We rent robot arms by the week to small factories for machine tending, packing and palletising. Our fleet needs a six-axis collaborative robot arm that survives careless customers and goes out again the next day.

1. Payload 10 kg, gripper included; reach 1350 mm from shoulder to wrist centre. The load's centre often lies 100 mm in front of the tool face, sometimes held level all shift.
2. 1,200 arms a year.
3. At most 45 kg, so that two people can mount it.
4. Every joint reaches 150°/s. The elbow turns at least ±150°, all others ±300°, in endless use.
5. Repeats a position within ±0.05 mm.
6. Works beside people without a fence, to ISO 10218-1 and ISO/TS 15066. It stops on contact, and holds its load when power fails.
7. IP54, 0 to 50 °C. Nothing outside that can snag, tear off or trap a finger.
8. Bolts to our pedestals: top plate 250 mm square, four M10 threads on a 185 mm circle, two opposite 8 mm dowels on the same circle, midway between threads.
9. Tool face to ISO 9409-1-50-4-M6. Our grippers use an eight-pin M8 socket, 24 V at 0.7 A; some need a four-pin M8 serial socket. Staff teach by hand, with a button at the tool.
10. Runs from our cabinets: 48 V DC, 500 W on average and 2 kW for moments, CAN, size 3A rectangular connector. On a stop the cabinet switches the 48 V line to its braking resistor and shorts the CAN pair.
11. Our fitters must change a joint with hand tools in half a day, without opening its gear.
12. Middle price: cost matters, but a returned unit costs us more.

The maker should have turning, milling, grinding, sheet metal, welding, painting and electronics assembly, and regular suppliers of castings, forgings, extrusions, mouldings, heat treatment, plating, gears, motors and bearings.

---

**What the joints must hold**

The worst case is the arm stretched level with the load 100 mm before the tool face. I take 647 mm for the upper arm, 600.5 for the forearm and 102.5 for the wrist: 1350 mm. The tool face lies 94 mm from the wrist centre.

- Shoulder: 10 × 9.81 × (0.647 + 0.6005 + 0.219) = 144 N m, with the wrist turned so that the load lies farthest out. The arm's own weight adds about 115 N m, an estimate until parts are weighed. Total: 259 N m.
- Elbow: 98.1 × 0.820 = 80 N m, plus about 39 for its own weight: 119 N m.
- Wrist 1: the lever is √(102.5² + 194²) = 219 mm. With the wrist's own weight, about 24 N m.
- Wrist 2: 98.1 × 0.194 = 19 N m.

**Choices that set the layout**

| Choice | Taken | Rejected | What decides |
|---|---|---|---|
| Gear | strain wave, 100:1 | planetary | One arc minute of backlash is 0.00029 × 1350 = 0.39 mm at the wrist; we may have 0.05 |
| Joint sizes | four | one size for all | Shoulder-size motors and gears in three wrist joints add 5.8 kg at 1.25 m or more: 71 N m, where the shoulder has 11 to spare |
| Link joints | keyhole flanges, screws inside the Ø147 outline | outside bolted flange | M6 washers outside Ø147 make it at least 169 mm wide, with edges that snag |
| Brake | sprung pin and slipping star | spring-applied disc | For equal torque on the same faces a disc brake's magnet must lift 645 N; the pin's coil pulls 2.6 N |
| Housings | gravity die castings | milled from solid | The largest needs a block of about 12 kg, most of it chips |

**Six joints from four modules**

Each module is a T: one link couples to the output at the nose, the other to the side port, and brake, encoders and drive board lie under a rear cap. Port diameters are 147, 147, 107, 83, 70 and 70 mm.

| Joint | Holds, N m | Motor × 100 × 0.7 | Gear, average | Drive limit, rated / peak | Speed |
|---|---|---|---|---|---|
| Base | none when upright | 301 | 281 | 270 / 400 | 178°/s |
| Shoulder | 259 | 301 | 281 | 270 / 400 | 178°/s |
| Elbow | 119 | 168 | 140 | 140 / 204 | 223°/s |
| Wrist 1 | 24 | 35 | 39 | 35 / 54 | 178°/s |
| Wrist 2 | **19** | 17.5 | 14 | 14 / 36 | 237°/s |
| Wrist 3 | off-centre loads | 17.5 | 14 | 14 / 36 | 237°/s |

Wrist 2 falls short for endless level holding. The next gear and motor, as in wrist 1, would cure it with 35 N m, but make the slim wrist Ø83 instead of Ø70, and heavier where weight costs most. Wrist 2 must take them all the same; link lengths and the loads on shoulder and elbow then have to be worked out again, and the added weight must fit into the 11 N m that the shoulder has to spare.

One crossed roller bearing carries each output. The base bearing sees about 270 N m of tilt: 2 × 270 / 0.104 m = 5.2 kN, plus 0.4 kN of weight, against 27 kN.

**A brake that spares the gear**

Without current a pin drops between the four teeth of a star on the motor shaft. The star is clamped between bronze faces and slips at 0.2 × 645 N × 18.2 mm × 2 = 4.7 N m, or 470 N m at the shoulder. With the spring 20% weak and friction at 0.15 it still holds 282 N m. With the spring 15% strong and friction at 0.3 the gear sees 811 N m. That is only 4% under its momentary limit of 841, and the gear's own friction adds to it when the link drives the motor. So the stop must be worked out with that friction. If it exceeds the limit, the spring must be weaker, and the holding torques in point 6 worked out again. The price is free travel: up to a quarter turn of the motor, 0.9° at the joint, or 21 mm at full reach from the shoulder alone.

**Links that come apart with a spanner**

Screws stand in each port: fourteen M6 at the shoulder, ten M3 at the wrist. Their heads pass through keyholes in the mating flange, and a 12° twist engages them. One radial screw fixes the angle, and a spanner tightens the heads through a gap. A sliding ring and a rubber band close it. Two of the shoulder's sixteen places have no screw, but they lie in line with the joint's axis, where its torque would load them least. So at 400 N m the worst M6 takes 400 / (8 × 0.062) = 806 N.

The upper arm is a Ø112 × 4 tube. Its weakest plain section is the neck at the elbow end, Ø70 round a 58 mm bore: even the shoulder's 400 N m gives 400 / 17.8 cm³ = 22 MPa there. The forearm's weakest plain section is its end's neck, Ø50 round a 34 mm bore: at the elbow's peak, 204 N m / 9.65 cm³ = 21 MPa before the notch effect of its tie holes. The brake's hardest stop roughly doubles these loads. Fatigue at holes, neck roots and welds, whose heat softens 6061-T6, has still to be worked out.

**Pieces and how they are made**

| Pieces | Material | Process and what it asks |
|---|---|---|
| Housings, base, elbow piece | A356 | gravity die cast, then machined; 2° draft in the ports, a sand core in the elbow |
| Bearing plates, output flanges, front rings, tube flanges, tube bridges, heat sinks, tool end | 6061-T6 | turned, milled or both; fits cut in few chuckings |
| Arm tubes and ends | 6061-T6 | sawn, turned, welded; coupling faces cut in line after welding |
| Motor shafts, brake stars | stainless 420 | turned and ground; laser cut, hardened, ground |
| Wire tubes | stainless 304 | drawn, ground, hard chromed |
| Brake hubs, friction washers | phosphor bronze | turned and broached; laser cut |
| Solenoid blocks | 42CrMo4 | milled, reamed |
| Caps, sliding rings | PC-ABS, acetal | injection moulded |
| Sealing bands | NBR | compression moulded |
| Bearing retainers, base cover | stainless 304; 5052-H32 | laser cut, countersunk |
| Cap gaskets | foam | die cut |
| Drive and tool boards | FR4 | six layers, parts placed and soldered |

Gears, frameless motors, bearings, encoders, solenoids, seals and sockets are bought.

**Wires through the middle**

One 48 V pair and one CAN pair run from board to board through each joint's hollow centre. They twist along a tube between a tie at its mouth and a grommet in the board. There are no outside cables. In the three large joints a heat sink leads the power stage's heat to the bearing plate and housing.

On a stop, each board shuts its converter off under 40.6 V, and a timer that only CAN traffic keeps going runs out in 22 ms. Either one drops the brake pins.

**Building and changing a joint**

Shaft seal and stator go in first, then the shaft with rotor and front bearing, the bearing plate, the brake star and the motor's encoder ring. Gear, output bearing and front ring follow from the nose, then the output flange and wire tube. Brake pin, read head, output encoder ring and board come last, from the rear. The arm is coupled from the base outward, and the caps close it.

To change a joint, the fitter opens the neighbouring caps, frees the wires and undoes the couplings. I leave out plugs at the couplings to save room. So in the small joints the CAN plug's housing must come off its contacts before they pass the 5.5 mm tube.

**Check against the brief**

1. Reach: met, 1350 mm. Payload: missed for endless level holding at 100 mm, where wrist 2 carries 7 kg; it carries 10 kg up to 45 mm from the tool face. For moments 19 N m is inside its 36 N m peak. The shoulder's 259 of 270 N m rests on an estimated arm weight: the parts must be weighed, and lightened if they exceed it.
2. 1,200 a year: the processes are chosen for it.
3. Mass: met, 38.5 kg.
4. Speed: met, 178°/s at the slowest joint. Travel: the elbow has ±167°, the others ±360°, as far as the links and the pedestal leave room. Missed in endless use at base and shoulder, whose thick wires bear about ±270°; more only now and then. Their 48 V wires must become a finer-stranded type made for twisting, proven at ±300°. Those of wrists 2 and 3 need the same proof: 3 mm of wires over 123 and 119 mm are twisted nearly as hard as 5 mm over 192.
5. Repeatability: to be tested. The gear parts must run true within 0.02 to 0.025 mm, and the fits leave little to spare.
6. Safety standards and stopping on contact: to be tested. There are no torque sensors; contact is read from motor current and two encoders, so gear friction may hide a light touch; if measured contact forces are too high, the joints need torque sensors. Holding on power loss: by calculation yes, after the free travel above; the friction value needs first samples, above all for the elbow, where a weak spring and low friction leave 2.0 × 100 × 0.8 × 0.75 = 120 N m to hold 119. That is too close, and so are the shoulder's 282 N m for 259 once wrist 2 grows heavier. So each brake spring in these two joints is measured and shimmed to its full 280 or 645 N, which leaves 2.0 × 100 × 0.75 = 150 N m at the elbow and 4.7 × 100 × 0.75 = 352 N m at the shoulder at low friction.
7. IP54 and 50 °C: to be tested. No outside cables: met. Snagging: missed at the tool end, where the capped M8 socket stands 9 mm proud, and at the base, where the connector and its latch stand out. Both places need rounded guards as high as the plugs that stand there at work, angled ones to keep them low, and open to the hand at cap and latch. The tool end grows wider, and must still pass wrist 1 with room for a finger. Finger traps between folding links: to be tested.
8. Pedestal: met. The foot is Ø220, and the connector reaches 120 mm from the axis. One dowel hole is reamed to between 8.02 and 8.035 mm, and so slides over an 8 mm dowel of class m6, which measures 8.015 at most. Two round holes would bind, because the dowels' distance varies a little between pedestals; so the other is a slot of the same width, 1 mm longer and pointing at the first.
9. Tool face, both sockets and button: met. The 24 V supply, 0.8 A for both sockets together, and guiding by hand against the gears' friction: to be tested.
10. Connector, 48 V and CAN: met. Power draw and the stop: to be tested.
11. Joint change: hand tools suffice and the gear stays closed; the time is to be tested.
12. Price: not costed, which must be done before release. Surviving careless customers: knock tests are still to come.

The model that follows still lacks wrist 2's larger gear and motor, the finer-stranded wires in base and shoulder, and the guards at tool end and base. All of these changes must be made, the open calculations done, and the tests above passed, before its release.

design.py (build123d, millimetres) builds the pieces and their assembly, and ends with product, the parts list, where each made piece names the folder of its shop programs. Its other words: bodies: what moves as one, the first standing still; joins: how the copies of a body hold; joints: a tree, each at 0 in the pose drawn; stops: copies that meet at the end of a range; couples: gears, screws, belts and cables; order: each copy with the way it comes from, and how far; show: about six seconds of the product at work; stands: false if it is held, hung or bolted down; mounted: what a wall, door or bench holds; yearly: how many are made in a year; spec: the ratings, loads, sizes and flows of such a product; drives: what moves each axis; tools: tool points with their payload; harnesses: wires and cables with their ends, holds and runs, cut to length; tolerances: datums, sizes and fits that matter, by piece. Part 1 of 3:

FILE: design.py
"""Six-axis collaborative arm, 10 kg payload, 1350 mm reach: six joint modules in four sizes, joined by keyhole couplings."""
import math
from collections import defaultdict
from dataclasses import dataclass
from functools import cache

from build123d import *


# ---------------------------------------------------------------- axes and pose
SHOULDER_HEIGHT = 163
UPPER_ARM = 647
FOREARM = 600.5
FOREARM_SETBACK = 123.5  # from the upper arm's centre line to the forearm's
TOOL_REACH = 94  # from axis 5 to the tool face
POSE = (0, 45, 95, 40, 60, 15)  # axes 1 to 6, from the arm stretched upright
TRAVEL = (360, 360, 167, 360, 360, 360)  # to each side; the controller keeps the links off each other and the floor
SPEED = (178, 178, 223, 178, 237, 237)
RATIO, EFFICIENCY = 100, 0.7
PAYLOAD = 10  # with the tool held level without end, its centre may lie 45 mm before the tool face; at 100 mm, 7 kg

# ---------------------------------------------------------------- fasteners and fits
PITCH = {2: 0.4, 2.5: 0.45, 3: 0.5, 4: 0.7, 5: 0.8, 6: 1, 8: 1.25}
CLEARANCE = {2: 2.4, 2.5: 2.9, 3: 3.4, 4: 4.5, 5: 5.5, 6: 6.6, 8: 9, 10: 11}
PILOTED_CLEARANCE = {**CLEARANCE, 3: 3.6, 4: 4.8}  # in rings that a register centres
COUNTERBORE = {2.5: 5, 3: 6, 4: 8, 5: 9.5, 6: 11}
CAP_HEAD = {2: (3.8, 1.5), 2.5: (4.5, 2), 3: (5.5, 2.5), 4: (7, 3), 5: (8.5, 4), 6: (10, 5), 8: (13, 6)}  # across, key
HEX_HEAD = {3: (5.5, 2), 4: (7, 2.8), 5: (8, 3.5), 6: (10, 4)}  # across flats, high
WASHER = {3: (6, 0.5), 4: (8, 0.8), 5: (9, 1), 6: (11, 1.6)}  # captive under the hexagon heads, bridges the keyhole's slot: across, thick
BUTTON_HEAD = {3: (5.7, 1.65, 2), 4: (7.6, 2.2, 2.5)}  # across, high, key
SUNK_KEY = {2: 1.3, 2.5: 1.5, 3: 2}
SUNK_HEAD = 2.24  # ISO 10642, in diameters
SUNK_BELOW = 0.1  # a countersunk head under its face
STANDOFF_FLATS = {2.5: 5, 3: 5.5, 4: 7}
SLIP = 0.04  # off a spigot's diameter
PRESS = 0.01  # on a journal's diameter
BOND = 0.05  # on the diameter of a bonded seat
LEAD_IN = 0.4
EDGE_BREAK = 0.3  # on cut edges that a hand meets
STOCK = 1  # on the machined faces of castings
CAST_DRAFT = 2
MOULD_DRAFT = 1

# ---------------------------------------------------------------- couplings
LIP = 1  # a keyhole flange stands so far out of its port
LIP_GAP = 0.2
SPIGOT_LEAD_IN = 0.6
TWIST = 12  # from a keyhole's eye to its seat
LOCATING_SCREW = (3, 8)
SPOT_FACE = (6.4, 0.4)  # under the locating screw: across, deep
FACE_RELIEF = 0.5  # of an output flange, inside its ring of keyholes


@dataclass(frozen=True)
class Coupling:
    """A port's recess and the keyhole flange in it. Origin on the port's face, z out of the port, x to the locating screw."""
    d: float
    spigot: float
    depth: float
    pcd: float
    places: int  # round the circle; the two on the x axis have no screw
    screw: tuple
    eye: float  # lets the screw's head through
    neck: float  # behind the flange, clear of the spanner's jaws
    gap: float  # from the port's face to the far side of the spanner gap
    band: float  # thickness of band and sliding ring
    rib: float

    @property
    def angles(self):
        return [360 * k / self.places for k in range(self.places) if 2 * k % self.places]

    @property
    def engaged(self):
        return self.screw[1] - self.depth - LIP - WASHER[self.screw[0]][1]

    @property
    def lip(self):  # radius of the flange's rim, on which the sliding ring sits
        return self.d / 2 - 2 * self.band


COUPLING_70 = Coupling(d=70, spigot=65, depth=6, pcd=56, places=12, screw=(3, 12), eye=6.8, neck=40, gap=5, band=1, rib=3)
COUPLING_83 = Coupling(d=83, spigot=77, depth=6, pcd=66, places=12, screw=(4, 14), eye=8.5, neck=50, gap=7, band=1.1, rib=3)
COUPLING_107 = Coupling(d=107, spigot=101, depth=6, pcd=88, places=12, screw=(5, 16), eye=9.8, neck=70, gap=7, band=1.1, rib=3.5)
COUPLING_147 = Coupling(d=147, spigot=139, depth=10, pcd=124, places=16, screw=(6, 25), eye=12, neck=100, gap=8, band=1.5, rib=4.5)
RING_SLIT = 1.5
RING_REBATE = 1  # beyond the spanner gap, for the sliding ring's collar
RING_PLAY, RING_DRAFT = 0.05, 0.6
BAND_STRETCH = 1  # on the diameter; a band of class M1 is moulded within 0.4
BAND_LIP = (0.4, 0.75, 0.25)  # on the port's face: thick, long, pressed in by
NECK_ROOT = 1.5  # radius at both sides of a tube end's neck
PORT_HUB, PORT_RING, POCKET_DEPTH = 0.15, 0.32, 0.22  # a port's two rings and its pockets, in port diameters

# ---------------------------------------------------------------- joint modules
BOARD = 1.6
STAR_TEETH, STAR_TIP = 4, 2  # so many, so wide at the tip
PIN_PLAY = 0.04  # off the brake pin's diameter, in its reamed guide
HUB_LIFT = 0.3  # of the brake hub's flange over the bearing plate
HUB_WEAR = 0.3  # its sleeve ends so far inside the star
HUB_PLAY, CUT_PLAY = 0.06, 0.2  # on the diameter of a broached and of a laser-cut bore
WAVE_WASHER = (0.7, 0.35)  # before the front bearing: working height, strip
PRELOAD = 0.2  # a wave spring is drawn so much higher than its room
NESTING = 0.03  # between its turns
WINDING_GAP = 1.2  # under the bearing plate
PLATE_LIP = 1.2  # before the rear bearing
ABUTMENT = 1.5  # lip and retainer cover so much of the bearing's outer ring
RETAINER, RETAINER_ROOM, RETAINER_SCREW = 1.52, 1.6, (2, 5)
NIP = 0.2  # the rear bearing stands so far out of its seat: the retainer still clamps a ring 0.12 narrow in a seat 0.04 deep
REGISTER = (0.2, 5, 0.012)  # of the bearing plate: under the housing's cavity by, long, tight by; it goes into the warm housing
SPLINE_PLAY = 0.01  # off the circular spline's diameter
READ_GAP = 0.5
OUTPUT_RING, SET_SCREW = 3, (2, 8)  # the output encoder's ring: thick; its screw
BRIDGE_AT = 325
STEADY_FLANGE = 0.8  # of the wire tube's bearing
SINK = (25, 34, 41, 36, 5)  # under the large boards' power stage: radii of its seat's two edges and of its end, wide, corners
SINK_SLOT = (35.5, 21)  # for the motor's leads: radius of the floor, wide
SINK_HOLES = ((37.2, 14), (37.2, -14))
THERMAL_PAD, PAD_GAP = 1, 0.8
BEARING_BOSS = 1  # the output bearing's seat for the flexspline
PILOT = 2  # the output flange in its bearing
TUBE_FLANGE = 2.5
TUBE_SEAT = FACE_RELIEF + TUBE_FLANGE  # that flange lies level with the relieved face, clear of the next port's inner ring
TUBE_HUB = (1.5, 10, 0.03)  # of that flange: wall, long, tight on the tube by
TUBE_NOSE = 3.5  # the wire tube stands so far out of the coupling's face
TUBE_GROOVE = (1.5, 1.1, 0.4)  # in that nose, for the boot's bead: from the end, wide, deep
SEAL_CONE, TUBE_LAND = 25, 0.5  # the tube's rear end spreads its seal's lip: angle, wall left at the tip
BOOT = (4.5, 3, 0.8)  # on the tube's mouth: its dome, its neck, the neck's wall
BOOT_STRETCH = 0.05
AIR_GAP = 0.6
MAGNET_OVERHANG = 2
SLANT = 13  # of the rear rim
SWELL = 0.7  # of the barrel behind the crease
CREASE_RUN = 1.3  # the crease starts at least so far before the port's blend, and runs out into it
RIM_LIP = (0.5, 3)  # round the rear rim: proud of the barrel by, wide
GASKET, GASKET_GAP = 3, 2  # closed-cell foam
SKIRT = 2  # the cap over the housing
BEAD = 4  # the cap's bead above the rim
WELL_FLOOR = 2


@dataclass(frozen=True)
class Core:
    """Shaft ends, brake, encoders and board, which two sizes of joint share. Heights count from the bearing plate. Sizes"""
    name: str
    tube: tuple  # across, wall
    tube_flange: tuple  # across, screw circle, screws
    tube_screw: tuple
    bore: float
    steady: tuple  # the tube's flanged bearing: number, outside, wide, flange, width of its bridge
    tube_seal: tuple  # outside, wide
    tail: float  # both ends of the motor shaft
    flat: float  # from the axis to the flats that drive wave generator and brake
    bearing: tuple  # number, bore, outside, wide, inner ring's outside
    washer: tuple  # the front bearing's wave washer: waves, free height
    retainer: tuple  # across, screw circle, screws
    seal: tuple  # outside, wide
    circlip: tuple  # DIN 471: thick, groove, lug, back
    collar: float  # of the shaft beyond a circlip
    star: tuple  # tip radius, root radius, thick, radius of the flanks
    clutch: tuple  # across its two friction faces, across the hub's sleeve, thickness of the hub's flange and of the washer
    spring: tuple  # nested wave spring, right over the friction faces: outside, bore, strip, waves, working height
    headroom: float  # of the solenoid block over the star
    pin: tuple  # radius at which it stands, across, stroke, across its armature
    solenoid: tuple  # across, long, its pocket
    pull: tuple  # N: of its spring with the pin dropped and drawn in; of the warm coil on the dropped pin, at 44 V
    block: tuple  # outer end, wide, high, length of the pin's guide
    block_screw: tuple
    dowel: tuple  # two spring pins take the brake's blow from block to plate: across, long, from the block's middle
    screw: tuple  # of read head, bridge and heat sink
    ears: float  # under that screw's head
    ring: tuple  # encoder rings: across; from the spring's seat on the motor ring to the circlip's; its pilot in the spring
    standoff: tuple  # thread, long, stud, radius
    standoffs: tuple
    board: float
    grommet: tuple  # hole, flange
    pads: tuple  # for the motor's leads in the board: radius, pitch, hole
    wire_notch: float  # wide
    lead_notch: float  # wide
    plate_screws: tuple  # unevenly spaced, so that the plate goes on one way only
    posts: tuple
    brake_at: float
    head_at: float
    leads_at: float

    @property
    def star_seat(self):
        return HUB_LIFT + self.clutch[2]

    @property
    def star_top(self):
        return self.star_seat + self.star[2]

    @property
    def spring_seat(self):
        return self.star_top + self.clutch[3]

    @property
    def ring_seat(self):
        return self.spring_seat + self.spring[4]

    @property
    def clip_seat(self):
        return self.ring_seat + self.ring[1]

    @property
    def shaft_end(self):
        return round(self.clip_seat + self.circlip[0] + self.collar, 1)

    @property
    def tongue(self):  # the read head's, and the bridge beside it
        return self.shaft_end + READ_GAP

    @property
    def tongue_top(self):
        return self.tongue + self.steady[2]

    @property
    def bridge_top(self):
        return self.tongue_top - STEADY_FLANGE

    @property
    def output_ring(self):
        return self.tongue_top + READ_GAP

    @property
    def nose(self):  # of the shaft, before the wave generator
        return self.circlip[0] + 0.1 + self.collar + LEAD_IN

    @property
    def tube_hub(self):
        return self.tube[0] + 2 * TUBE_HUB[0]

    @property
    def tube_tip(self):  # beyond the output encoder's ring, in whose chamfer the cone begins
        return round((self.tube[1] - TUBE_LAND) / slope(SEAL_CONE) - 0.3, 1)

    @property
    def star_room(self):
        return round(self.star_top + self.headroom, 1)

    @property
    def foot(self):
        return self.star[0] + 1

    @property
    def block_holes(self):
        return [((self.foot + self.block[0]) / 2, side * (self.block[1] / 2 - 3.5)) for side in (1, -1)]

    @property
    def dowel_holes(self):
        return [((self.foot + self.block[0]) / 2, side * self.dowel[2]) for side in (1, -1)]

    @property
    def head_holes(self):
        return [((self.foot + self.block[0]) / 2, side * 6.5) for side in (1, -1)]

    @property
    def bridge_holes(self):
        return [((self.foot + self.block[0]) / 2, side * (self.steady[4] / 2 - 3.5)) for side in (1, -1)]


SMALL = Core("small", tube=(8, 1.25), tube_flange=(24, 17.5, 6), tube_screw=(2, 6), bore=9, steady=("MF128", 12, 3.5, 13.6, 16), tube_seal=(22, 4),
             tail=12, flat=5.5, collar=0.9, bearing=(6802, 15, 24, 5, 17.9), washer=(3, 1.6), retainer=(37, 30, 3), seal=(21, 3), circlip=(1, 11.5, 3.3, 1.8),
             star=(21, 13.5, 1.2, 13), clutch=(25, 20.5, 1, 0.76), spring=(25, 21, 0.3, 3, 1.6), headroom=0.5, pin=(20, 3, 1.8, 5),
             solenoid=(10, 8, 10.1), pull=(0.3, 0.45, 0.7), block=(29, 24, 11.5, 3), block_screw=(2.5, 16), dowel=(2, 8, 4.5),
             screw=(2.5, 12), ears=8.5, ring=(25, 0.6, 1),
             standoff=(2.5, 17, 4, 27.3), standoffs=(30, 150, 270), board=62, grommet=(10, 14), pads=(26, 4.6, 1.1), wire_notch=16, lead_notch=11,
             plate_screws=(45, 135, 211, 285), posts=(60, 180, 300), brake_at=105, head_at=211, leads_at=248)
LARGE = Core("large", tube=(15, 1.5), tube_flange=(40, 30, 4), tube_screw=(3, 8), bore=17, steady=("F6702", 21, 4, 23, 26), tube_seal=(35, 5),
             tail=22, flat=10.2, collar=1.5, bearing=(6805, 25, 37, 7, 28.8), washer=(4, 2), retainer=(50, 43, 6), seal=(32, 4), circlip=(1.2, 21, 4.2, 2.8),
             star=(32, 21, 1.6, 22), clutch=(40, 32.7, 1.7, 1.52), spring=(40, 33, 0.6, 3, 3.3), headroom=0.5, pin=(30, 6, 2.3, 7),
             solenoid=(15.9, 10.5, 16), pull=(1.2, 1.8, 2.6), block=(42, 36, 14, 5), block_screw=(3, 20), dowel=(4, 12, 9),
             screw=(3, 16), ears=12, ring=(40, 0.8, 2.4),
             standoff=(3, 22, 6, 40), standoffs=(30, 150, 290), board=92, grommet=(16, 20), pads=(39, 7.2, 3.4), wire_notch=24, lead_notch=16,
             plate_screws=(60, 120, 210, 300), posts=(45, 135, 225, 315), brake_at=90, head_at=182, leads_at=248)


@dataclass(frozen=True)
class Gear:
    """Strain wave cup set, 70% efficient."""
    d: float
    wide: float
    pcd: float
    screws: int
    screw: tuple
    cup: float  # from the flexspline's boss to the circular spline's back
    pitch_d: float
    boss: tuple  # across, bore, screw circle, screws, thick
    boss_screw: tuple
    series: str
    limits: tuple  # N m: nominal, on average, for starts and stops, for a moment
    grams: tuple


@dataclass(frozen=True)
class Motor:
    """Frameless 48 V motor."""
    d: float
    stack: float
    winding: float  # beyond each end of the stack
    gap_d: float
    bore: float
    rim: float
    slots: int
    torque: float
    amps: float
    rpm: float
    grams: tuple


@dataclass(frozen=True)
class Joint:
    """A module. Origin where the port's axis crosses the joint's; z to the cap, x to the port."""
    size: int
    coupling: Coupling  # of its port
    output: Coupling
    core: Core
    gear: Gear
    motor: Motor
    port: float  # to the port's face
    out: float  # to the face of the port that the output goes into
    nose: float  # to the housing's front edge
    rim: float
    top: float
    cavity: float
    blend: float
    ring: tuple  # front ring: wide, spigot, O-ring's cord
    bearing: tuple  # crossed rollers: outside, wide, screw circle, screws, kN
    rollers: tuple  # pitch circle, across
    ring_screw: tuple
    seal: tuple  # of the output: shaft, outside, wide
    hub: tuple  # output flange: screw circle, screws, pilot
    hub_screw: tuple
    web: float
    overlap: float  # of the bearing plate's skirt over the stator
    plate_pcd: float
    plate_screw: tuple
    post: tuple  # thread, long, stud, radius
    cap_wall: float
    torque: tuple  # rated and peak: the drive's current limits, within the gear's limits on average and for starts and stops
    bundle: float  # across the four wires in the tube
    spring: tuple  # of the brake: turns, free height, N at its working height
    # Slip torque of the star between dry bronze (friction 0.2), measured on each module. With the spring 20% weak and a friction of 0.15
    # it still holds the rated load at full reach; with the spring 15% strong and a friction of 0.3 the gear still bears the stop.
    # In shoulder and elbow each spring is measured, and a weak one shimmed to its full force.
    brake: float

    @property
    def rated_amps(self):
        return round(self.motor.amps * self.torque[0] / (RATIO * EFFICIENCY * self.motor.torque), 1)

    @property
    def r(self):
        return self.coupling.d / 2

    @property
    def rim_r(self):
        return self.r + SWELL + RIM_LIP[0]

    @property
    def ring_face(self):
        return -self.nose - self.ring[0]

    @property
    def bearing_face(self):
        return -self.nose + self.ring[1]

    @property
    def bearing_seat(self):
        return self.bearing_face + self.bearing[1]

    @property
    def web_front(self):
        return self.bearing_seat + BEARING_BOSS + self.gear.cup

    @property
    def web_back(self):
        return self.web_front + self.web

    @property
    def stator_seat(self):
        return self.web_back + 1 + self.motor.winding

    @property
    def stator_end(self):
        return self.stator_seat + self.motor.stack

    @property
    def plate_seat(self):
        return self.stator_end - self.overlap

    @property
    def register(self):
        return self.cavity - REGISTER[0]

    @property
    def plate_under(self):
        return self.stator_end + self.motor.winding + WINDING_GAP

    @property
    def front_bearing(self):  # floats on its wave washer
        return self.web_back - self.core.bearing[3] + WAVE_WASHER[0]

    @property
    def rear_bearing(self):  # is clamped, and takes the wave generator's thrust both ways
        return self.plate_under + PLATE_LIP

    @property
    def retainer_seat(self):
        return self.rear_bearing + self.core.bearing[3]

    @property
    def plate_top(self):
        return self.retainer_seat + RETAINER_ROOM

    @property
    def plate_sunk(self):  # the small plates' screws lie under the brake and the read head
        return self.plate_screw[0] + 0.2 if self.core is SMALL else 0

    @property
    def plate_engaged(self):
        return self.plate_screw[1] - (self.plate_top - self.plate_sunk - self.plate_seat)

    @property
    def ring_sunk(self):
        return self.ring_screw[0] + 0.2

    @property
    def ring_engaged(self):
        return self.ring_screw[1] - (self.bearing_seat - self.ring_face - self.ring_sunk)

    @property
    def flange_face(self):
        return -self.out - self.output.depth

    @property
    def hub_engaged(self):
        return 1.5 * self.hub_screw[0]

    @property
    def hub_sunk(self):
        return self.bearing_face - self.flange_face - self.hub_screw[1] + self.hub_engaged

    @property
    def boss_sunk(self):  # of the flexspline's screws in the output bearing
        return self.bearing[1] + BEARING_BOSS + self.gear.boss[4] - self.gear.boss_screw[1]

    @property
    def winding_r(self):
        return (self.motor.d / 2 - self.motor.rim + self.motor.gap_d / 2 + 1.3) / 2

    @property
    def board_z(self):
        return self.plate_top + self.core.standoff[1]

    @property
    def post_top(self):
        return self.plate_top + self.post[1]

    @property
    def tube_length(self):
        return self.plate_top + self.core.output_ring + OUTPUT_RING + self.core.tube_tip - self.flange_face + TUBE_NOSE

    @property
    def channel(self):  # floor of the wire channel in the port
        return self.motor.d / 2 + 3

    @property
    def port_plane(self):
        return Plane((self.port, 0, 0), x_dir=(0, 0, 1), z_dir=(1, 0, 0))

    def rim_plane(self, rise=0.0):
        return Plane(Pos(0, 0, self.rim + rise) * Rot(0, -SLANT, 0))


JOINT_32 = Joint(
    32, COUPLING_147, COUPLING_147, LARGE,
    Gear(d=110, wide=14, pcd=100, screws=12, screw=(5, 25), cup=37.8, pitch_d=81.3, boss=(52, 26, 40, 8, 9), boss_screw=(8, 20),
         series="high-torque", limits=(178, 281, 433, 841), grams=(445, 178, 267)),
    Motor(d=115, stack=25, winding=6.5, gap_d=87, bore=72, rim=2.8, slots=24, torque=4.3, amps=35, rpm=3000, grams=(549, 370, 367)),
    port=100, out=97, nose=85, rim=63, top=100, cavity=141, blend=8, ring=(4, 4, 1.5), bearing=(139, 24, 124, 12, 27), rollers=(104, 7.5), ring_screw=(5, 35),
    seal=(100, 108, 5), hub=(84, 12, 56), hub_screw=(6, 25), web=16, overlap=6, plate_pcd=126, plate_screw=(4, 30), post=(4, 45, 8, 66), cap_wall=2.5,
    torque=(270, 400), bundle=5, spring=(4, 5.35, 645), brake=4.7)
JOINT_25 = Joint(
    25, COUPLING_107, COUPLING_107, LARGE,
    Gear(d=85, wide=10, pcd=75, screws=12, screw=(4, 20), cup=31.8, pitch_d=63.5, boss=(40, 20, 30, 8, 6.5), boss_screw=(6, 12),
         series="high-torque", limits=(87, 140, 204, 369), grams=(210, 84, 126)),
    Motor(d=85, stack=23, winding=5.5, gap_d=63, bore=51, rim=2.2, slots=18, torque=2.4, amps=24.6, rpm=3750, grams=(291, 170, 191)),
    port=66, out=72, nose=60, rim=46, top=88, cavity=101, blend=5, ring=(5, 3, 1), bearing=(101, 13, 93, 12, 18), rollers=(76, 6), ring_screw=(4, 25),
    seal=(70, 78, 5), hub=(58, 12, 44), hub_screw=(5, 20), web=11.5, overlap=6, plate_pcd=93, plate_screw=(4, 30), post=(3, 35, 6, 47), cap_wall=2.5,
    torque=(140, 204), bundle=3.6, spring=(2, 5.1, 280), brake=2)
JOINT_17 = Joint(
    17, COUPLING_83, COUPLING_70, SMALL,
    Gear(d=60, wide=6.5, pcd=54, screws=12, screw=(3, 12), cup=27.9, pitch_d=43.2, boss=(27.2, 11, 19, 6, 5.5), boss_screw=(5, 10),
         series="standard", limits=(24, 39, 54, 110), grams=(75, 30, 45)),
    Motor(d=60, stack=10, winding=4.5, gap_d=43, bore=33, rim=1.8, slots=18, torque=0.5, amps=5.5, rpm=4000, grams=(68, 70, 54)),
    port=55, out=78.8, nose=52, rim=35, top=66.5, cavity=77, blend=5, ring=(4, 3, 1), bearing=(76, 12, 68, 12, 10.4), rollers=(54, 5), ring_screw=(3, 20),
    seal=(50, 58, 4), hub=(33, 12, 28), hub_screw=(3, 25), web=8.5, overlap=0, plate_pcd=69, plate_screw=(3, 16), post=(3, 30, 6, 34.5), cap_wall=2,
    torque=(35, 54), bundle=3, spring=(3, 3.3, 110), brake=0.5)
JOINT_14 = Joint(
    14, COUPLING_70, COUPLING_70, SMALL,
    Gear(d=50, wide=6, pcd=44, screws=6, screw=(3, 12), cup=24.5, pitch_d=35.6, boss=(23, 11, 17, 6, 4.5), boss_screw=(4, 8),
         series="high-torque", limits=(10, 14, 36, 70), grams=(45, 18, 27)),
    Motor(d=50, stack=8, winding=4, gap_d=35, bore=26, rim=1.6, slots=18, torque=0.25, amps=3.4, rpm=5000, grams=(40, 43, 33)),
    port=49, out=53.5, nose=44.5, rim=30, top=60, cavity=65, blend=5, ring=(4, 3, 1), bearing=(64, 9, 57, 8, 5.8), rollers=(44.5, 4), ring_screw=(3, 20),
    seal=(40, 47, 4), hub=(33, 8, 25), hub_screw=(3, 16), web=8.5, overlap=1, plate_pcd=57, plate_screw=(3, 16), post=(3, 25, 6, 28.5), cap_wall=2,
    torque=(14, 36), bundle=3, spring=(2, 3.4, 80), brake=0.37)
JOINTS = (JOINT_32, JOINT_32, JOINT_25, JOINT_17, JOINT_14, JOINT_14)
DRIVE_BOARDS = ("Large", "Large", "Elbow", "Small", "Small", "Wrist 3")  # the elbow's and the last one have a fuse for the thinner wires that leave them

# ---------------------------------------------------------------- base
BASE_D, BASE_FLANGE = 220, 18
BASE_TOP = SHOULDER_HEIGHT - JOINT_32.out
BASE_PCD, BASE_BOLT = 185, 10
BASE_DOWEL, BASE_SLOT = 8.02, 1  # slides over an 8 mm dowel of class m6; the hole opposite is a slot, so much longer
BASE_ROOM, BASE_ROOF, BASE_BORE = 126, 37, 96
COVER_D, COVER, COVER_SEAT, COVER_PCD, COVER_SCREW = 148, 3.04, 3.3, 137, (3, 8)
COVER_SEAL, COVER_REBATE = (127, 1.5), (130.2, 1.15)  # O-ring: bore, cord; its rebate: across, deep
COVER_ENGAGED = COVER_SCREW[1] - COVER + SUNK_BELOW
EARTH_AT, EARTH_SCREW, EARTH_LUG = (0, 54), (4, 8), 0.8
INLET_X, INLET_Z, INLET, INLET_LONG, INLET_HOLE = -70.5, 32.7, 27, 35, 17
INLET_EARS, INLET_SCREWS, INLET_EAR, INLET_SCREW = 40, 30, 4, (3, 12)  # heavy-duty connector size 3A
INLET_FLAT, INLET_DEEP = INLET + 0.4, -INLET_X - BASE_BORE / 2 + 2


# ---------------------------------------------------------------- tubes and elbow piece
@dataclass(frozen=True)
class TubeEnd:
    """A keyhole flange that is welded to a tube; lengths count from the port's face."""
    coupling: Coupling
    tube: tuple  # across, wall
    band: float
    collar: float
    cone: float
    seam: float
    bore: float
    floor: float  # of the room behind the neck

    @property
    def tie(self):
        return (LIP + self.coupling.gap) / 2


UPPER_TUBE, FORE_TUBE = (112, 4), (75, 3.5)
TUBE_SPIGOT = 8  # backs the weld, which goes through the whole wall
TIE_HOLES = (3.2, 10)  # in a tube end's neck, where the load bends it least, for the tie that holds the bus: across, apart
UPPER_FOOT = TubeEnd(COUPLING_147, UPPER_TUBE, band=12, collar=16, cone=28, seam=36, bore=88, floor=28)
UPPER_HEAD = TubeEnd(COUPLING_107, UPPER_TUBE, band=7, collar=11, cone=16, seam=24, bore=58, floor=18)
FORE_END = TubeEnd(COUPLING_83, FORE_TUBE, band=7, collar=10, cone=14, seam=22, bore=34, floor=18)
ELBOW_OUT, ELBOW_RISE = 61, FOREARM_SETBACK - JOINT_25.out  # to the centre of the forearm's port
ELBOW_WALL, ELBOW_FLOOR = 5, 21
ELBOW_PORTS = ((COUPLING_107, Plane((0, 0, 0), x_dir=(-1, 0, 0), z_dir=(0, 0, -1))),
               (COUPLING_83, Plane((ELBOW_OUT, 0, ELBOW_RISE), x_dir=(0, 0, 1), z_dir=(1, 0, 0))))
UPPER_SPAN = UPPER_ARM - JOINT_32.port - JOINT_25.port
FORE_SPAN = FOREARM - ELBOW_OUT - JOINT_17.port
UPPER_LENGTH = UPPER_SPAN - UPPER_FOOT.seam - UPPER_HEAD.seam
FORE_LENGTH = FORE_SPAN - 2 * FORE_END.seam

# ---------------------------------------------------------------- tool end, measured down from its port's face
TOOL_FACE = JOINT_14.out - TOOL_REACH
TOOL_RING, TOOL_RING_BORE, TOOL_PILOT = 12, 44, 1.2
TOOL_SEAL, TOOL_GROOVE = (62, 1), (1.6, 0.8)  # O-ring: bore, cord; its groove: wide, deep
TOOL_SCREW, TOOL_SCREWS = (2.5, 10), 12
TOOL_ROOM, TOOL_LEDGE, TOOL_RELIEF = 48, -27, (34, 5)
TOOL_BOARD, TOOL_BOARD_PCD, TOOL_BOARD_SCREW, TOOL_BOARD_SCREWS = 47, 40, (2.5, 6), (25, 155, 245)
FITTING_Z, FITTING_SEAT, FITTING_SPOT, FITTING_THREAD, FITTING_SHANK = -19.5, 34, 13.5, (10, 1), 9
FITTING_HEAD = (13, 12, 3)  # across, across its flats, high
M8_THREAD, M8_DEEP, M8_INSERT = (8, 1), 7, 5.4  # IEC 61076-2-104, female
M8_PINS = {4: ((1.7, 0.5), (1.08, -1.45), (-1.7, 0.5), (-1.08, -1.45)),
           8: ((0, 0), (0, -1.9), (1.4, -1.3), (1.9, 0.2), (1.1, 1.55), (-1.1, 1.55), (-1.9, 0.2), (-1.4, -1.3))}
SOCKET_CAP = (11, 7, 5)  # across, high, its thread's length
SOCKET_AT, BUTTON_AT, SERIAL_AT = 0, 300, 90
ISO_SPIGOT, ISO_RECESS, ISO_DEPTH, ISO_PCD, ISO_THREAD, ISO_PIN = 63, 31.5, 6, 50, 6, 6  # ISO 9409-1-50-4-M6
ISO_ENGAGED, ISO_PIN_DEPTH = 7, 7

# ---------------------------------------------------------------- sockets on the boards: angle, radius, sideways
SOCKETS = {"small": {"J1": (0, 17, 2.5), "J2": (143, 18, 0), "J3": (0, 21, -5.6), "J4": (95, 12.5, 0), "J5": (105, 21.5, 0), "J6": (191, 19.5, 0)},
           "large": {"J1": (0, 27, 3), "J2": (135, 25, 0), "J3": (0, 33, -7.5), "J4": (80, 17, 0), "J5": (90, 35, 0), "J6": (182, 34, 0)},
           "tool": {"J1": (218, 16, 0), "J2": (180, 17, 0), "J3": (SOCKET_AT, 12, 0), "J4": (SERIAL_AT, 14, 0), "J5": (BUTTON_AT, 15, 0)}}
ENCODER_LINES = ("+3V3", "GND", "SCK", "MISO", "CS1", "CS2")
TOOL_LINES = {"Tool socket": ("J3", ("+24V", "GND", "IO1", "IO2", "IO3", "IO4", "AI1", "AI2")), "Serial socket": ("J4", ("+24V", "RS485_A", "GND", "RS485_B")),
              "Guiding button": ("J5", ("BUTTON", "GND"))}


# ================================================================ features that many pieces share
UP = (Align.CENTER, Align.CENTER, Align.MIN)
DOWN = (Align.CENTER, Align.CENTER, Align.MAX)
OUTWARD = (Align.MIN, Align.CENTER)
FLIP = Rot(180, 0, 0)


class Round(float):
    """A corner's radius in a section, where a plain number is a chamfer."""


def slope(degrees):
    return math.tan(math.radians(degrees))


def polar(r, angles):
    return [(r * math.cos(math.radians(a)), r * math.sin(math.radians(a))) for a in angles]


def evenly(count, start=0.0):
    return [start + 360 * k / count for k in range(count)]


def on_circle(r, angles, z, under=False):
    """Places on a face that looks up, or down."""
    return [Rot(0, 0, a) * Pos(r, 0, z) * Rot(180 * under, 0, 0) for a in angles]


def radial(r, angle, z):
    return Rot(0, 0, angle) * Pos(r, 0, z) * Rot(0, 90, 0)


def section(*corners):
    """Half section of a round piece, from corners (r, z), (r, z, chamfer) or (r, z, Round(radius))."""
    points, rounds = [], []
    for k, (r, z, *edge) in enumerate(corners):
        here = Vector(r, z)
        if edge and not isinstance(edge[0], Round):
            points += [here + (Vector(*corners[n % len(corners)][:2]) - here).normalized() * edge[0] for n in (k - 1, k + 1)]
        else:
            points.append(here)
            rounds += [(here, radius) for radius in edge]
    with BuildSketch(Plane.XZ) as half:
        with BuildLine():
            Polyline(*points, close=True)
        make_face()
        for corner, radius in rounds:
            fillet(half.vertices().sort_by_distance(corner)[0], radius)
    return half.sketch


def thread_depth(m, engaged):
    return round(engaged + 1.5 * PITCH[m] + 0.1, 1)


def drill_depth(m, engaged):
    return round(thread_depth(m, engaged) + 1.5 * PITCH[m] + 0.1, 1)


@cache
def tap_hole(m, engaged):
    core, thread, drill = (m - PITCH[m]) / 2, thread_depth(m, engaged), drill_depth(m, engaged)
    with BuildPart() as hole:
        revolve(section((0, 0), (m / 2, 0), (m / 2, -thread), (core, -thread), (core, -drill), (0, -drill - core * slope(20))), Axis.Z)
    return hole.part


def tapped(at, m, engaged):
    hole = tap_hole(m, engaged)
    with Locations(*at):
        add(hole, mode=Mode.SUBTRACT)


def drilled(at, d, depth):
    with Locations(*at):
        Cylinder(d / 2, depth, align=DOWN, mode=Mode.SUBTRACT)


def countersink_d(m):
    return SUNK_HEAD * m + 2 * SUNK_BELOW


def countersunk(at, m, depth):
    drilled(at, CLEARANCE[m], depth)
    with Locations(*at):
        Cone(m / 2, countersink_d(m) / 2, (countersink_d(m) - m) / 2, align=DOWN, mode=Mode.SUBTRACT)


@cache
def make_sleeve(bore, d, long):
    with BuildPart() as sleeve:
        with BuildSketch():
            Circle(d / 2)
            Circle(bore / 2, mode=Mode.SUBTRACT)
        extrude(amount=long)
    return sleeve.part


def port_corners(c, z=0.0):
    """A port's recess in a section, from its face to its floor."""
    return [(c.spigot / 2, z, LEAD_IN), (c.spigot / 2, z - c.depth)]


@cache
def port_recess(c):
    r = c.spigot / 2
    with BuildPart() as recess:
        revolve(section((0, 0), (r + LEAD_IN, 0), (r, -LEAD_IN), (r, -c.depth), (0, -c.depth)), Axis.Z)
    return recess.part


def port_holes(c, face, through=0.0):
    """Threads for the coupling screws, and the locating screw's hole."""
    screws = [face * at for at in on_circle(c.pcd / 2, c.angles, -c.depth)]
    if through:
        drilled(screws, c.screw[0], through)
    else:
        tapped(screws, c.screw[0], c.engaged)
    side = [face * radial(c.d / 2 + 1, 0, -c.depth / 2)]
    drilled(side, SPOT_FACE[0], 1 + SPOT_FACE[1])
    drilled(side, CLEARANCE[LOCATING_SCREW[0]], 2 + (c.d - c.spigot) / 2)


def flange_corners(c, stock=0.0, root=()):
    """A keyhole flange in a section, from its face over the lip to the neck. With stock on its face, the spigot is left as large as the lip."""
    r = (c.spigot - SLIP) / 2
    spigot = [(c.lip, -c.depth - stock, SPIGOT_LEAD_IN)] if stock else [(r, -c.depth, SPIGOT_LEAD_IN), (r, LIP_GAP), (c.lip, LIP_GAP)]
    return [*spigot, (c.lip, LIP), (c.neck / 2, LIP, *root)]


def sliding_ring_width(c, reach=None):
    return (reach or c.gap) + RING_REBATE - RING_PLAY - LIP_GAP


def rebate_corners(c, reach=None, z=0.0):
    """The seat of the sliding ring's collar in a section, from the far side of the spanner gap outward."""
    seat, floor = round(c.lip - sliding_ring_width(c, reach) * slope(RING_DRAFT) - RING_PLAY, 2), z + (reach or c.gap) + RING_REBATE
    return [(seat, z + c.gap), (seat, floor), (c.d / 2, floor, 0.2)]


def locating_engaged(c):
    return LOCATING_SCREW[1] + SPOT_FACE[1] - (c.d - c.spigot) / 2


def keyholes(c):
    with BuildSketch(Plane.XY.offset(-c.depth)) as holes:
        for angle in c.angles:
            SlotArc(Edge.make_circle(c.pcd / 2, start_angle=angle, end_angle=angle + TWIST), CLEARANCE[c.screw[0]])
        with Locations(*polar(c.pcd / 2, [angle + TWIST for angle in c.angles])):
            Circle(c.eye / 2)
    extrude(holes.sketch, c.depth + LIP, dir=(0, 0, 1), mode=Mode.SUBTRACT)
    tapped([radial(c.spigot / 2, 0, -c.depth / 2)], LOCATING_SCREW[0], locating_engaged(c))


# ================================================================ housing and cap
def on_rim(r):
    """Half axes of a barrel of this radius, in the slanted plane of the rim."""
    return r / math.cos(math.radians(SLANT)), r


@cache
def housing_skin(j, stock=0.0):
    """The T: a nose, a barrel that swells behind a saddle-shaped crease and ends in a lip, and the port blended into it."""
    r, ramp = j.r, 0.35
    crease, swing = -max(j.nose - 1, r + j.blend + CREASE_RUN), 0.2 * j.coupling.d
    with BuildPart() as saddle:
        for z in (crease - 6, crease + swing + 8):
            with BuildSketch(Plane.XY.offset(z)):
                Ellipse(r + ramp * (z - crease), r + ramp * (z - crease - swing), rotation=180)
        loft(ruled=True)
    with BuildPart() as step:
        with Locations((0, 0, crease - 5)):
            Cylinder(r + 12, swing + 12, align=UP)
        add(saddle.part, mode=Mode.SUBTRACT)
        Cylinder(r, 4 * j.nose, rotation=(0, 0, 180), mode=Mode.SUBTRACT)
    with BuildPart() as lip:
        for rise in (-2 * RIM_LIP[1], 2 * STOCK):
            with BuildSketch(j.rim_plane(rise)):
                Ellipse(*on_rim(j.rim_r + ramp * (rise + RIM_LIP[1])), rotation=180)
        loft(ruled=True)
        Cylinder(j.rim_r, 4 * j.nose, rotation=(0, 0, 180), mode=Mode.INTERSECT)
    with BuildPart() as skin:
        Cylinder(r + SWELL, 4 * j.nose, rotation=(0, 0, 180))
        with BuildSketch(j.port_plane.offset(-j.port)):
            Circle(r)
        extrude(amount=j.port + stock)
        fillet([e for e in skin.edges() if e.geom_type not in (GeomType.CIRCLE, GeomType.LINE)], j.blend)
        add(lip.part)
        split(bisect_by=Plane.XY.offset(-j.nose - stock), keep=Keep.TOP)
        with Locations(j.rim_plane(min(stock, STOCK))):
            Box(4 * r, 4 * r, 4 * r, align=UP, mode=Mode.SUBTRACT)
        with BuildPart(mode=Mode.SUBTRACT):
            add(step.part)
            Cylinder(r + SWELL + 0.2, 4 * j.nose, mode=Mode.INTERSECT)
    return skin.part


def housing_bore(j):
    """The turned inside, as corners from the front edge to the rear."""
    seat, gear, stator = j.bearing[0] / 2, j.gear.d / 2, (j.motor.d + BOND) / 2
    seal, ball, room = j.core.seal[0] / 2, j.core.bearing[2] / 2, j.motor.d / 2 - j.motor.rim + 0.6
    shoulder = j.web_back - j.core.bearing[3]
    return [(seat + LEAD_IN, -j.nose), (seat, -j.nose + LEAD_IN), (seat, j.bearing_seat), (gear, j.bearing_seat, LEAD_IN), (gear, j.web_front),
            (seal, j.web_front, LEAD_IN), (seal, shoulder), (ball, shoulder), (ball, j.web_back, LEAD_IN), (room, j.web_back), (room, j.stator_seat),
            (stator, j.stator_seat), (stator, j.plate_seat, LEAD_IN), (j.register / 2, j.plate_seat), (j.register / 2, j.plate_seat + REGISTER[1]),
            (j.cavity / 2, j.plate_seat + REGISTER[1] + LEAD_IN), (j.cavity / 2, j.top)]


@cache
def port_pockets(j):
    """The room between the port's ribs and rings, and the wire channel that leads from its centre toward the cap."""
    c = j.coupling
    hub, ring, wedge = PORT_HUB * c.d, PORT_RING * c.d, 360 / c.places
    with BuildSketch() as web:
        Circle(c.spigot / 2 - STOCK - 0.3)
        Circle(ring + c.rib, mode=Mode.SUBTRACT)
        with Locations(*on_circle(ring, c.angles, 0)):
            Rectangle(c.d, 2 * c.screw[0] + 0.5, align=OUTWARD, mode=Mode.SUBTRACT)
        Rectangle(c.d, c.rib, mode=Mode.SUBTRACT)
        Circle(ring)
        Circle(hub + c.rib, mode=Mode.SUBTRACT)
        with Locations(*on_circle(0, evenly(c.places)[1:], 0)):
            Rectangle(ring + 1, c.rib, align=OUTWARD, mode=Mode.SUBTRACT)
    opening = web.faces().sort_by_distance(((hub + ring) / 2 + 1, 0))[0]
    with BuildSketch() as cells:
        add([cell for cell in web.faces() if cell != opening])
        fillet(cells.vertices(), 0.45 * c.rib)
    with BuildSketch() as way:
        Polygon((0, 0), *polar(c.d, (-wedge, wedge)), align=None)
        with Locations(*on_circle(0, (-wedge, wedge), 0)):
            Rectangle(c.d, c.rib, align=OUTWARD, mode=Mode.SUBTRACT)
        Circle(ring, mode=Mode.INTERSECT)
        Circle(hub)
        fillet([v for v in way.vertices() if abs(v.Y) > 1], 0.6 * c.rib)
    floor = j.port_plane.offset(STOCK - c.depth)
    with BuildPart() as pockets:
        extrude(floor * cells.sketch, -POCKET_DEPTH * c.d, taper=CAST_DRAFT)
        Cylinder(j.r + SWELL, 2 * c.d, rotation=(0, 0, 180), mode=Mode.SUBTRACT)
        extrude(floor * way.sketch, j.channel - floor.origin.X, taper=CAST_DRAFT)
    return pockets.part


@cache
def make_housing(j):
    skin, pockets, recess = housing_skin(j), port_pockets(j), port_recess(j.coupling)
    with BuildPart() as housing:
        add(skin)
        revolve(section((0, -j.nose), *housing_bore(j), (0, j.top)), Axis.Z, mode=Mode.SUBTRACT)
        add(j.port_plane * recess, mode=Mode.SUBTRACT)
        add(pockets, mode=Mode.SUBTRACT)
        port_holes(j.coupling, j.port_plane.location)
        tapped(on_circle(j.bearing[2] / 2, ring_angles(j), j.bearing_seat, under=True), j.ring_screw[0], j.ring_engaged)
        drilled(on_circle(j.gear.pcd / 2, evenly(j.gear.screws), j.web_back), j.gear.screw[0], j.web)
        tapped(on_circle(j.plate_pcd / 2, j.core.plate_screws, j.plate_seat), j.plate_screw[0], j.plate_engaged)
    return housing.part


def cap_radius(j, z):
    return j.r + 0.3 - (z - j.rim) * slope(MOULD_DRAFT)


def well_d(j):
    return BUTTON_HEAD[j.post[0]][0] + 0.7


@cache
def cap_room(j):
    """The cap's inside: the room for the board, and the skirt's rebate round the rim and its gasket."""
    low, roof, rebate = j.rim - j.r / 2, j.top - j.cap_wall, j.rim_r + 0.3
    with BuildPart() as room:
        with Locations((0, 0, low)):
            Cone(rebate + 0.75 * j.r * slope(0.6), rebate - 0.25 * j.r * slope(0.6), j.r, align=UP)
        split(bisect_by=j.rim_plane(GASKET_GAP), keep=Keep.BOTTOM)
        revolve(section((0, low), (cap_radius(j, low) - j.cap_wall, low), (cap_radius(j, roof) - j.cap_wall, roof, Round(1.2)), (0, roof)), Axis.Z)
        with BuildSketch(Plane.YZ.offset(0.8 * j.r)):  # the skirt arches over the port's blend
            Circle(j.r + 0.8 * j.blend)
        extrude(amount=0.2 * j.r + 2 * j.cap_wall)
    return room.part


@cache
def make_cap(j):
    low, bead, room = j.rim - j.r / 2, j.rim_r + 0.3 + 0.7 * j.cap_wall, cap_room(j)
    boss, pitch = well_d(j) + 1.4 * j.cap_wall, j.r / 9
    wells, wide, sunk = on_circle(j.post[3], j.core.posts, 0), 0.2 * pitch, 0.36 * j.cap_wall
    with BuildPart() as bosses:
        with BuildSketch(Plane.XY.offset(j.top - 1)):
            with Locations(*on_circle(j.post[3] + boss / 2, j.core.posts, 0)):
                SlotCenterToCenter(boss, boss)
        extrude(amount=j.post_top - j.top + 1, taper=MOULD_DRAFT)
        Cylinder(cap_radius(j, j.top) - j.cap_wall / 2, 2 * j.top, mode=Mode.INTERSECT)
    with BuildPart() as grooves:  # between ribs that lie across the port's direction, round a plain oval; they run out over the edge
        with BuildSketch(Plane.XZ):
            with Locations((0, j.top)), GridLocations(pitch, 1, 16, 1):
                Polygon((0, -sunk), (wide, 0), (wide, 1), (-wide, 1), (-wide, 0), align=None)
        extrude(amount=j.r + 1, both=True)
        with BuildSketch(Plane.XY.offset(j.top)):
            Circle(cap_radius(j, j.top))
            SlotOverall(1.3 * j.r, 4 * pitch, rotation=90, mode=Mode.SUBTRACT)
            with Locations(*wells):
                Circle(boss / 2 + 1, mode=Mode.SUBTRACT)
        extrude(amount=j.cap_wall, both=True, mode=Mode.INTERSECT)
    with BuildPart() as cap:
        with Locations((0, 0, low)):
            Cone(bead + j.r / 2 * slope(0.6), bead - j.r / 2 * slope(0.6), j.r, align=UP)
        split(bisect_by=j.rim_plane(BEAD), keep=Keep.BOTTOM)
        fillet(cap.faces().sort_by(Axis.Z)[-1].edges(), 1.6)
        revolve(section((0, low), (cap_radius(j, low), low), (cap_radius(j, j.top), j.top, Round(j.cap_wall + 1)), (0, j.top)), Axis.Z)
        split(bisect_by=j.rim_plane(-SKIRT), keep=Keep.TOP)
        add(room, mode=Mode.SUBTRACT)
        add(bosses.part)
        add([groove for groove in grooves.solids() if groove.bounding_box().size.Y > 1.5 * pitch], mode=Mode.SUBTRACT)
        deep = j.top + 1 - j.post_top - WELL_FLOOR
        drilled(on_circle(j.post[3], j.core.posts, j.top + 1), CLEARANCE[j.post[0]], j.top - j.post_top + 2)
        with Locations(*on_circle(j.post[3], j.core.posts, j.top + 1)):
            Cone(well_d(j) / 2 - deep * slope(MOULD_DRAFT), well_d(j) / 2, deep, align=DOWN, mode=Mode.SUBTRACT)
    return cap.part


def gasket_ellipses(j):
    return on_rim(j.rim_r), on_rim(j.cavity / 2 + 0.1)


@cache
def make_cap_gasket(j):
    outer, inner = gasket_ellipses(j)
    with BuildPart() as gasket:
        with BuildSketch():
            Ellipse(*outer)
            Ellipse(*inner, mode=Mode.SUBTRACT)
        extrude(amount=GASKET)
    return gasket.part


# ================================================================ output end of a joint
def ring_angles(j):
    return evenly(j.bearing[3], 180 / j.bearing[3])


def ring_groove(j):
    """The O-ring's groove in the front ring's spigot: floor radius, start, width."""
    return j.bearing[0] / 2 - 0.8 * j.ring[2], -j.nose + 0.4, {1: 1.3, 1.5: 2}[j.ring[2]]


def ring_seal(j):
    return 2 * ring_groove(j)[0], j.ring[2]


def front_ring_section(j):
    spigot, (floor, start, wide) = (j.bearing[0] - SLIP) / 2, ring_groove(j)
    lip, seal, relief = j.seal[0] / 2 + 0.8, j.seal[1] / 2, j.gear.d / 2 + 0.5
    edge = rebate_corners(j.output, z=-j.out) if j.output is j.coupling else [(j.r, j.ring_face, 0.3)]
    return section((lip, j.ring_face), *edge, (j.r, -j.nose - LIP_GAP), (spigot, -j.nose - LIP_GAP), (spigot, start), (floor, start),
                   (floor, start + wide), (spigot, start + wide), (spigot, j.bearing_face, LEAD_IN), (relief, j.bearing_face), (relief, j.bearing_face - 0.6),
                   (seal, j.bearing_face - 0.6, LEAD_IN), (seal, j.ring_face + 1), (lip, j.ring_face + 1))


@cache
def make_front_ring(j):
    screws = on_circle(j.bearing[2] / 2, ring_angles(j), j.ring_face, under=True)
    with BuildPart() as ring:
        revolve(front_ring_section(j), Axis.Z)
        drilled(screws, PILOTED_CLEARANCE[j.ring_screw[0]], j.bearing_face - j.ring_face)
        drilled(screws, COUNTERBORE[j.ring_screw[0]], j.ring_sunk)
    return ring.part


def flange_bore(core):
    return core.tube_hub + 0.5


def output_flange_section(j):
    c, back, pilot = j.output, j.out + j.bearing_face, (j.hub[2] - SLIP) / 2
    bore, recess, relief = flange_bore(j.core) / 2, j.core.tube_flange[0] / 2, round(c.pcd - c.eye - 4) / 2
    cone = []
    if j.output is not j.coupling:  # leads down to the smaller module
        end = j.out + j.ring_face - 0.5
        cone = [(c.neck / 2, c.gap), *rebate_corners(c), (c.d / 2, c.gap + 3, Round(6)), (j.r, end - 3, Round(6)), (j.r, end, EDGE_BREAK), (j.seal[0] / 2, end)]
    return section((relief, -c.depth), *flange_corners(c), *cone, (j.seal[0] / 2, back, LEAD_IN), (pilot, back), (pilot, back + PILOT, LEAD_IN),
                   (bore, back + PILOT), (bore, TUBE_SEAT - c.depth, 0.5), (recess, TUBE_SEAT - c.depth), (recess, FACE_RELIEF - c.depth, LEAD_IN),
                   (relief, FACE_RELIEF - c.depth))


def tube_screw_engaged(core):
    return core.tube_screw[1] + SUNK_BELOW - TUBE_FLANGE

@cache
def make_output_flange(j):
    c, m, (_, pcd, count) = j.output, j.hub_screw[0], j.core.tube_flange
    screws = on_circle(j.hub[0] / 2, evenly(j.hub[1]), -c.depth, under=True)
    with BuildPart() as flange:
        revolve(output_flange_section(j), Axis.Z)
        keyholes(c)
        drilled(screws, CLEARANCE[m], j.bearing_face - j.flange_face)
        drilled(screws, COUNTERBORE[m], j.hub_sunk)
        tapped(on_circle(pcd / 2, evenly(count), TUBE_SEAT - c.depth, under=True), j.core.tube_screw[0], tube_screw_engaged(j.core))
    return flange.part


def tube_flange_section(core):
    (_, long, tight), r, hub = TUBE_HUB, (core.tube_flange[0] - SLIP) / 2, core.tube_hub / 2
    bore = (core.tube[0] - tight) / 2
    return section((bore, 0), (r, 0), (r, TUBE_FLANGE, 0.5), (hub, TUBE_FLANGE), (hub, long, 0.3), (bore, long, 0.3))


@cache
def make_tube_flange(core):
    with BuildPart() as flange:
        revolve(tube_flange_section(core), Axis.Z)
        countersunk(on_circle(core.tube_flange[1] / 2, evenly(core.tube_flange[2]), 0, under=True), core.tube_screw[0], TUBE_FLANGE)
    return flange.part


def make_tube(tube, long):
    return make_sleeve(tube[0] - 2 * tube[1], tube[0], long)


def wire_tube_section(j, stock=0.0):
    """With stock, as before its outside is ground."""
    r, long, (start, wide, deep) = j.core.tube[0] / 2, j.tube_length, TUBE_GROOVE
    bore, skin = r - j.core.tube[1], r + stock
    cone = (skin - bore - TUBE_LAND) / slope(SEAL_CONE)
    return section((bore, 0, Round(0.5)), (skin, 0, 0.3 + stock), (skin, start), (r - deep, start), (r - deep, start + wide), (skin, start + wide),
                   (skin, long - cone), (bore + TUBE_LAND, long), (bore, long, Round(0.3)))


@cache
def make_wire_tube(j):
    with BuildPart() as tube:
        revolve(wire_tube_section(j), Axis.Z)
    return tube.part


@cache
def make_band(c, reach=None):
    """Rubber of 50 Shore A, drawn as moulded. It draws the sliding ring onto its seats, seals on the port's face and keeps the ring's collar
    against the face beyond the gap; it touches nothing that turns against it."""
    (thick, long, squeeze), r, wide = BAND_LIP, c.d / 2, reach or c.gap
    bore = r - c.band - BAND_STRETCH / 2
    with BuildPart() as band:
        revolve(section((bore, -squeeze), (bore + thick, -squeeze), (r, long), (r, wide), (bore, wide)), Axis.Z)
        with BuildSketch(Plane.XY.offset(2 * long)):  # a key fills the ring's slit and carries the ring round
            with Locations((0.1 - r, 0)):
                Rectangle(2 * c.band - 0.2, RING_SLIT, align=OUTWARD)
        extrude(amount=wide + RING_REBATE - LIP_GAP - 2 * long)
    return band.part


@cache
def make_sliding_ring(c, reach=None):
    """Bridges the spanner gap from the flange's lip to the rebate, in which its greased collar runs."""
    r, wide, collar = c.d / 2, sliding_ring_width(c, reach), RING_REBATE - RING_PLAY
    lean = slope(RING_DRAFT)
    with BuildPart() as ring:
        revolve(section((c.lip - wide * lean, 0), (r, 0), (r - collar * lean, collar), (r - c.band, collar), (r - c.band - (wide - collar) * lean, wide),
                        (c.lip, wide)), Axis.Z)
        with BuildSketch(Plane.YZ):
            Trapezoid(RING_SLIT + 2 * wide * slope(MOULD_DRAFT), wide, 90 + MOULD_DRAFT, align=(Align.CENTER, Align.MIN))
        extrude(amount=-c.d, mode=Mode.SUBTRACT)
    return ring.part


# ================================================================ motor shaft, bearing plate and brake
def tail_start(j):
    """Inside the rear bearing, so that the brake hub stands on its inner ring."""
    return j.retainer_seat - 0.3


def motor_shaft_section(j, stock=0.0):
    """With stock, as turned before its ends and the journals are ground."""
    k = j.core
    bore, tail, journal, shoulder = k.bore / 2, k.tail / 2 + PRESS + stock, (k.bearing[1] + PRESS) / 2 + stock, k.bearing[4] / 2 - 0.2
    groove, slot, seat = k.circlip[1] / 2, k.circlip[0] + 0.1, (j.motor.bore - BOND) / 2
    cam, magnets, clip = j.web_front - j.gear.wide, j.stator_seat - MAGNET_OVERHANG, j.plate_top + k.clip_seat - 0.1
    start, front, end = cam - k.nose, j.front_bearing + k.bearing[3], j.plate_top + k.shaft_end
    return section((bore, start), (tail, start, LEAD_IN), (tail, cam - slot), (groove, cam - slot), (groove, cam), (tail, cam), (tail, j.web_front - 0.5),
                   (journal, j.web_front - 0.5, LEAD_IN), (journal, front), (shoulder, front), (shoulder, j.web_back + 1.5),
                   (seat + 1.5, j.web_back + 1.5), (seat + 1.5, magnets), (seat, magnets), (seat, j.stator_end + MAGNET_OVERHANG, LEAD_IN),
                   (shoulder, j.stator_end + MAGNET_OVERHANG), (shoulder, j.rear_bearing), (journal, j.rear_bearing), (journal, tail_start(j), 0.3),
                   (tail, tail_start(j)), (tail, clip), (groove, clip), (groove, clip + slot), (tail, clip + slot), (tail, end, 0.3), (bore, end))


@cache
def make_motor_shaft(j):
    k = j.core
    with BuildPart() as shaft:
        revolve(motor_shaft_section(j), Axis.Z)
        with Locations((k.flat, 0, j.web_front - 0.5)):
            Box(k.tail, k.tail, 2 * j.gear.wide, align=(Align.MIN, Align.CENTER, Align.MAX), mode=Mode.SUBTRACT)
        with Locations(*on_circle(k.flat, evenly(2), tail_start(j))):
            Box(k.tail, k.tail, 2 * k.shaft_end, align=(Align.MIN, Align.CENTER, Align.MIN), mode=Mode.SUBTRACT)
    return shaft.part


NOTCH_CORNER = 3.5


def bearing_plate_section(j):
    r, skirt, seat, recess = (j.register + REGISTER[2]) / 2, j.motor.d / 2 + 0.5, j.core.bearing[2] / 2, j.core.retainer[0] / 2 + 0.5
    lip, floor = seat - ABUTMENT, j.retainer_seat - NIP
    return section((skirt, j.plate_seat), (r, j.plate_seat, 0.6), (r, j.plate_top, 0.3), (recess, j.plate_top), (recess, floor), (seat, floor, 0.3),
                   (seat, j.rear_bearing), (lip, j.rear_bearing), (lip, j.plate_under), (skirt, j.plate_under))


def plate_notches(j):
    """For the bus wires and the motor's leads: angle, radius of the floor, width."""
    k = j.core
    return [(0, j.motor.d / 2 - 2, k.wire_notch), (k.leads_at, max(round(j.winding_r - 3.5), k.retainer[0] / 2 + 1.5), k.lead_notch)]


def turned_by(angle, spots):
    return [tuple((Rot(0, 0, angle) * Pos(*spot)).position)[:2] for spot in spots]


def plate_threads(j):
    """Thread, engaged length and places of what stands on the bearing plate."""
    k = j.core
    feet = turned_by(k.head_at, k.head_holes) + turned_by(BRIDGE_AT, k.bridge_holes) + turned_by(k.leads_at, SINK_HOLES) * (k is LARGE)
    return [(k.block_screw[0], k.block_screw[1] - k.block[2], turned_by(k.brake_at, k.block_holes)), (k.screw[0], k.screw[1] - k.ears, feet),
            (k.standoff[0], k.standoff[2], polar(k.standoff[3], k.standoffs)), (j.post[0], j.post[2], polar(j.post[3], k.posts))]


def plate_dowels(j):
    """The holes for the solenoid block's spring pins: places, across, deep."""
    k = j.core
    return [Pos(x, y, j.plate_top) for x, y in turned_by(k.brake_at, k.dowel_holes)], k.dowel[0], k.dowel[1] / 2 + 0.5


RETAINER_ENGAGED = RETAINER_SCREW[1] + SUNK_BELOW - RETAINER - NIP


def retainer_screws(core, z):
    return on_circle(core.retainer[1] / 2, evenly(core.retainer[2], 30), z)


@cache
def make_bearing_plate(j):
    screws, m = on_circle(j.plate_pcd / 2, j.core.plate_screws, j.plate_top), j.plate_screw[0]
    with BuildPart() as plate:
        revolve(bearing_plate_section(j), Axis.Z)
        with BuildSketch():
            for angle, floor, wide in plate_notches(j):
                with Locations(*on_circle(floor, [angle], 0)):
                    RectangleRounded(j.r, wide, NOTCH_CORNER, align=OUTWARD)
        extrude(amount=j.plate_top, mode=Mode.SUBTRACT)
        drilled(screws, CLEARANCE[m], j.plate_top - j.plate_seat)
        if j.plate_sunk:
            drilled(screws, COUNTERBORE[m], j.plate_sunk)
        for thread, engaged, spots in plate_threads(j):
            tapped([Pos(x, y, j.plate_top) for x, y in spots], thread, engaged)
        tapped(retainer_screws(j.core, j.retainer_seat - NIP), RETAINER_SCREW[0], RETAINER_ENGAGED)
        drilled(*plate_dowels(j))
    return plate.part


def retainer_bore(core):
    return core.bearing[2] - 2 * ABUTMENT


@cache
def make_bearing_retainer(core):
    with BuildPart() as retainer:
        with BuildSketch():
            Circle(core.retainer[0] / 2)
            Circle(retainer_bore(core) / 2, mode=Mode.SUBTRACT)
        extrude(amount=RETAINER)
        countersunk(retainer_screws(core, RETAINER), RETAINER_SCREW[0], RETAINER)
    return retainer.part


def tail_hole(core, play):
    """A bore with two flats, through a piece that the shaft's tail drives."""
    with BuildSketch() as hole:
        Circle((core.tail + play) / 2)
        Rectangle(2 * core.flat + play, 2 * core.tail, mode=Mode.INTERSECT)
    extrude(hole.sketch, core.tail, both=True, mode=Mode.SUBTRACT)


def brake_hub_section(core):
    """As turned, before its bore is broached."""
    bore, foot, r, sleeve, top = core.flat, core.bearing[4] / 2 - 0.2, core.clutch[0] / 2, core.clutch[1] / 2, core.star_top - HUB_WEAR
    return section((bore, -RETAINER_ROOM), (foot, -RETAINER_ROOM), (foot, HUB_LIFT), (r, HUB_LIFT), (r, core.star_seat), (sleeve, core.star_seat),
                   (sleeve, top, 0.3), (bore, top))


@cache
def make_brake_hub(core):
    """The star turns on its wide sleeve, and so rubs only on the rim of its flange and of the friction washer."""
    with BuildPart() as hub:
        revolve(brake_hub_section(core), Axis.Z)
        tail_hole(core, HUB_PLAY)
    return hub.part


@cache
def make_friction_washer(core):
    with BuildPart() as washer:
        Cylinder(core.clutch[0] / 2, core.clutch[3], align=UP)
        tail_hole(core, CUT_PLAY)
    return washer.part


def star_outline(core):
    """Its arcs in turn, each as start, middle and end: a hollow flank that leaves the root circle without a corner, the tip, the other flank, the root."""
    tip, root, _, flank = core.star
    corner, far = math.degrees(math.asin(STAR_TIP / 2 / tip)), root + flank
    foot = corner + math.degrees(math.acos((far ** 2 + tip ** 2 - flank ** 2) / (2 * far * tip)))
    arcs = []
    for a in evenly(STAR_TEETH):
        flanks = []
        for side in (-1, 1):
            low, high, centre = (Vector(*polar(r, [a + side * angle])[0]) for r, angle in ((root, foot), (tip, corner), (far, foot)))
            flanks.append([tuple(p)[:2] for p in (low, centre + ((low + high) / 2 - centre).normalized() * flank, high)])
        arcs += [flanks[0], polar(tip, (a - corner, a, a + corner)), flanks[1][::-1], polar(root, (a + foot, a + 180 / STAR_TEETH, a + 360 / STAR_TEETH - foot))]
    return arcs


def star_bore(core):
    return core.clutch[1] + 0.3


@cache
def make_brake_star(core):
    """A light ring with long, springy teeth: the pin stops it dead, with 2.3 kN at the elbow's top speed."""
    with BuildPart() as star:
        with BuildSketch():
            with BuildLine():
                for arc in star_outline(core):
                    ThreePointArc(*arc)
            make_face()
            Circle(star_bore(core) / 2, mode=Mode.SUBTRACT)
        extrude(amount=core.star[2])
    return star.part


BLOCK_CORNER = 2


def block_start(core):
    return core.pin[0] - core.solenoid[2] / 2 - 1.2
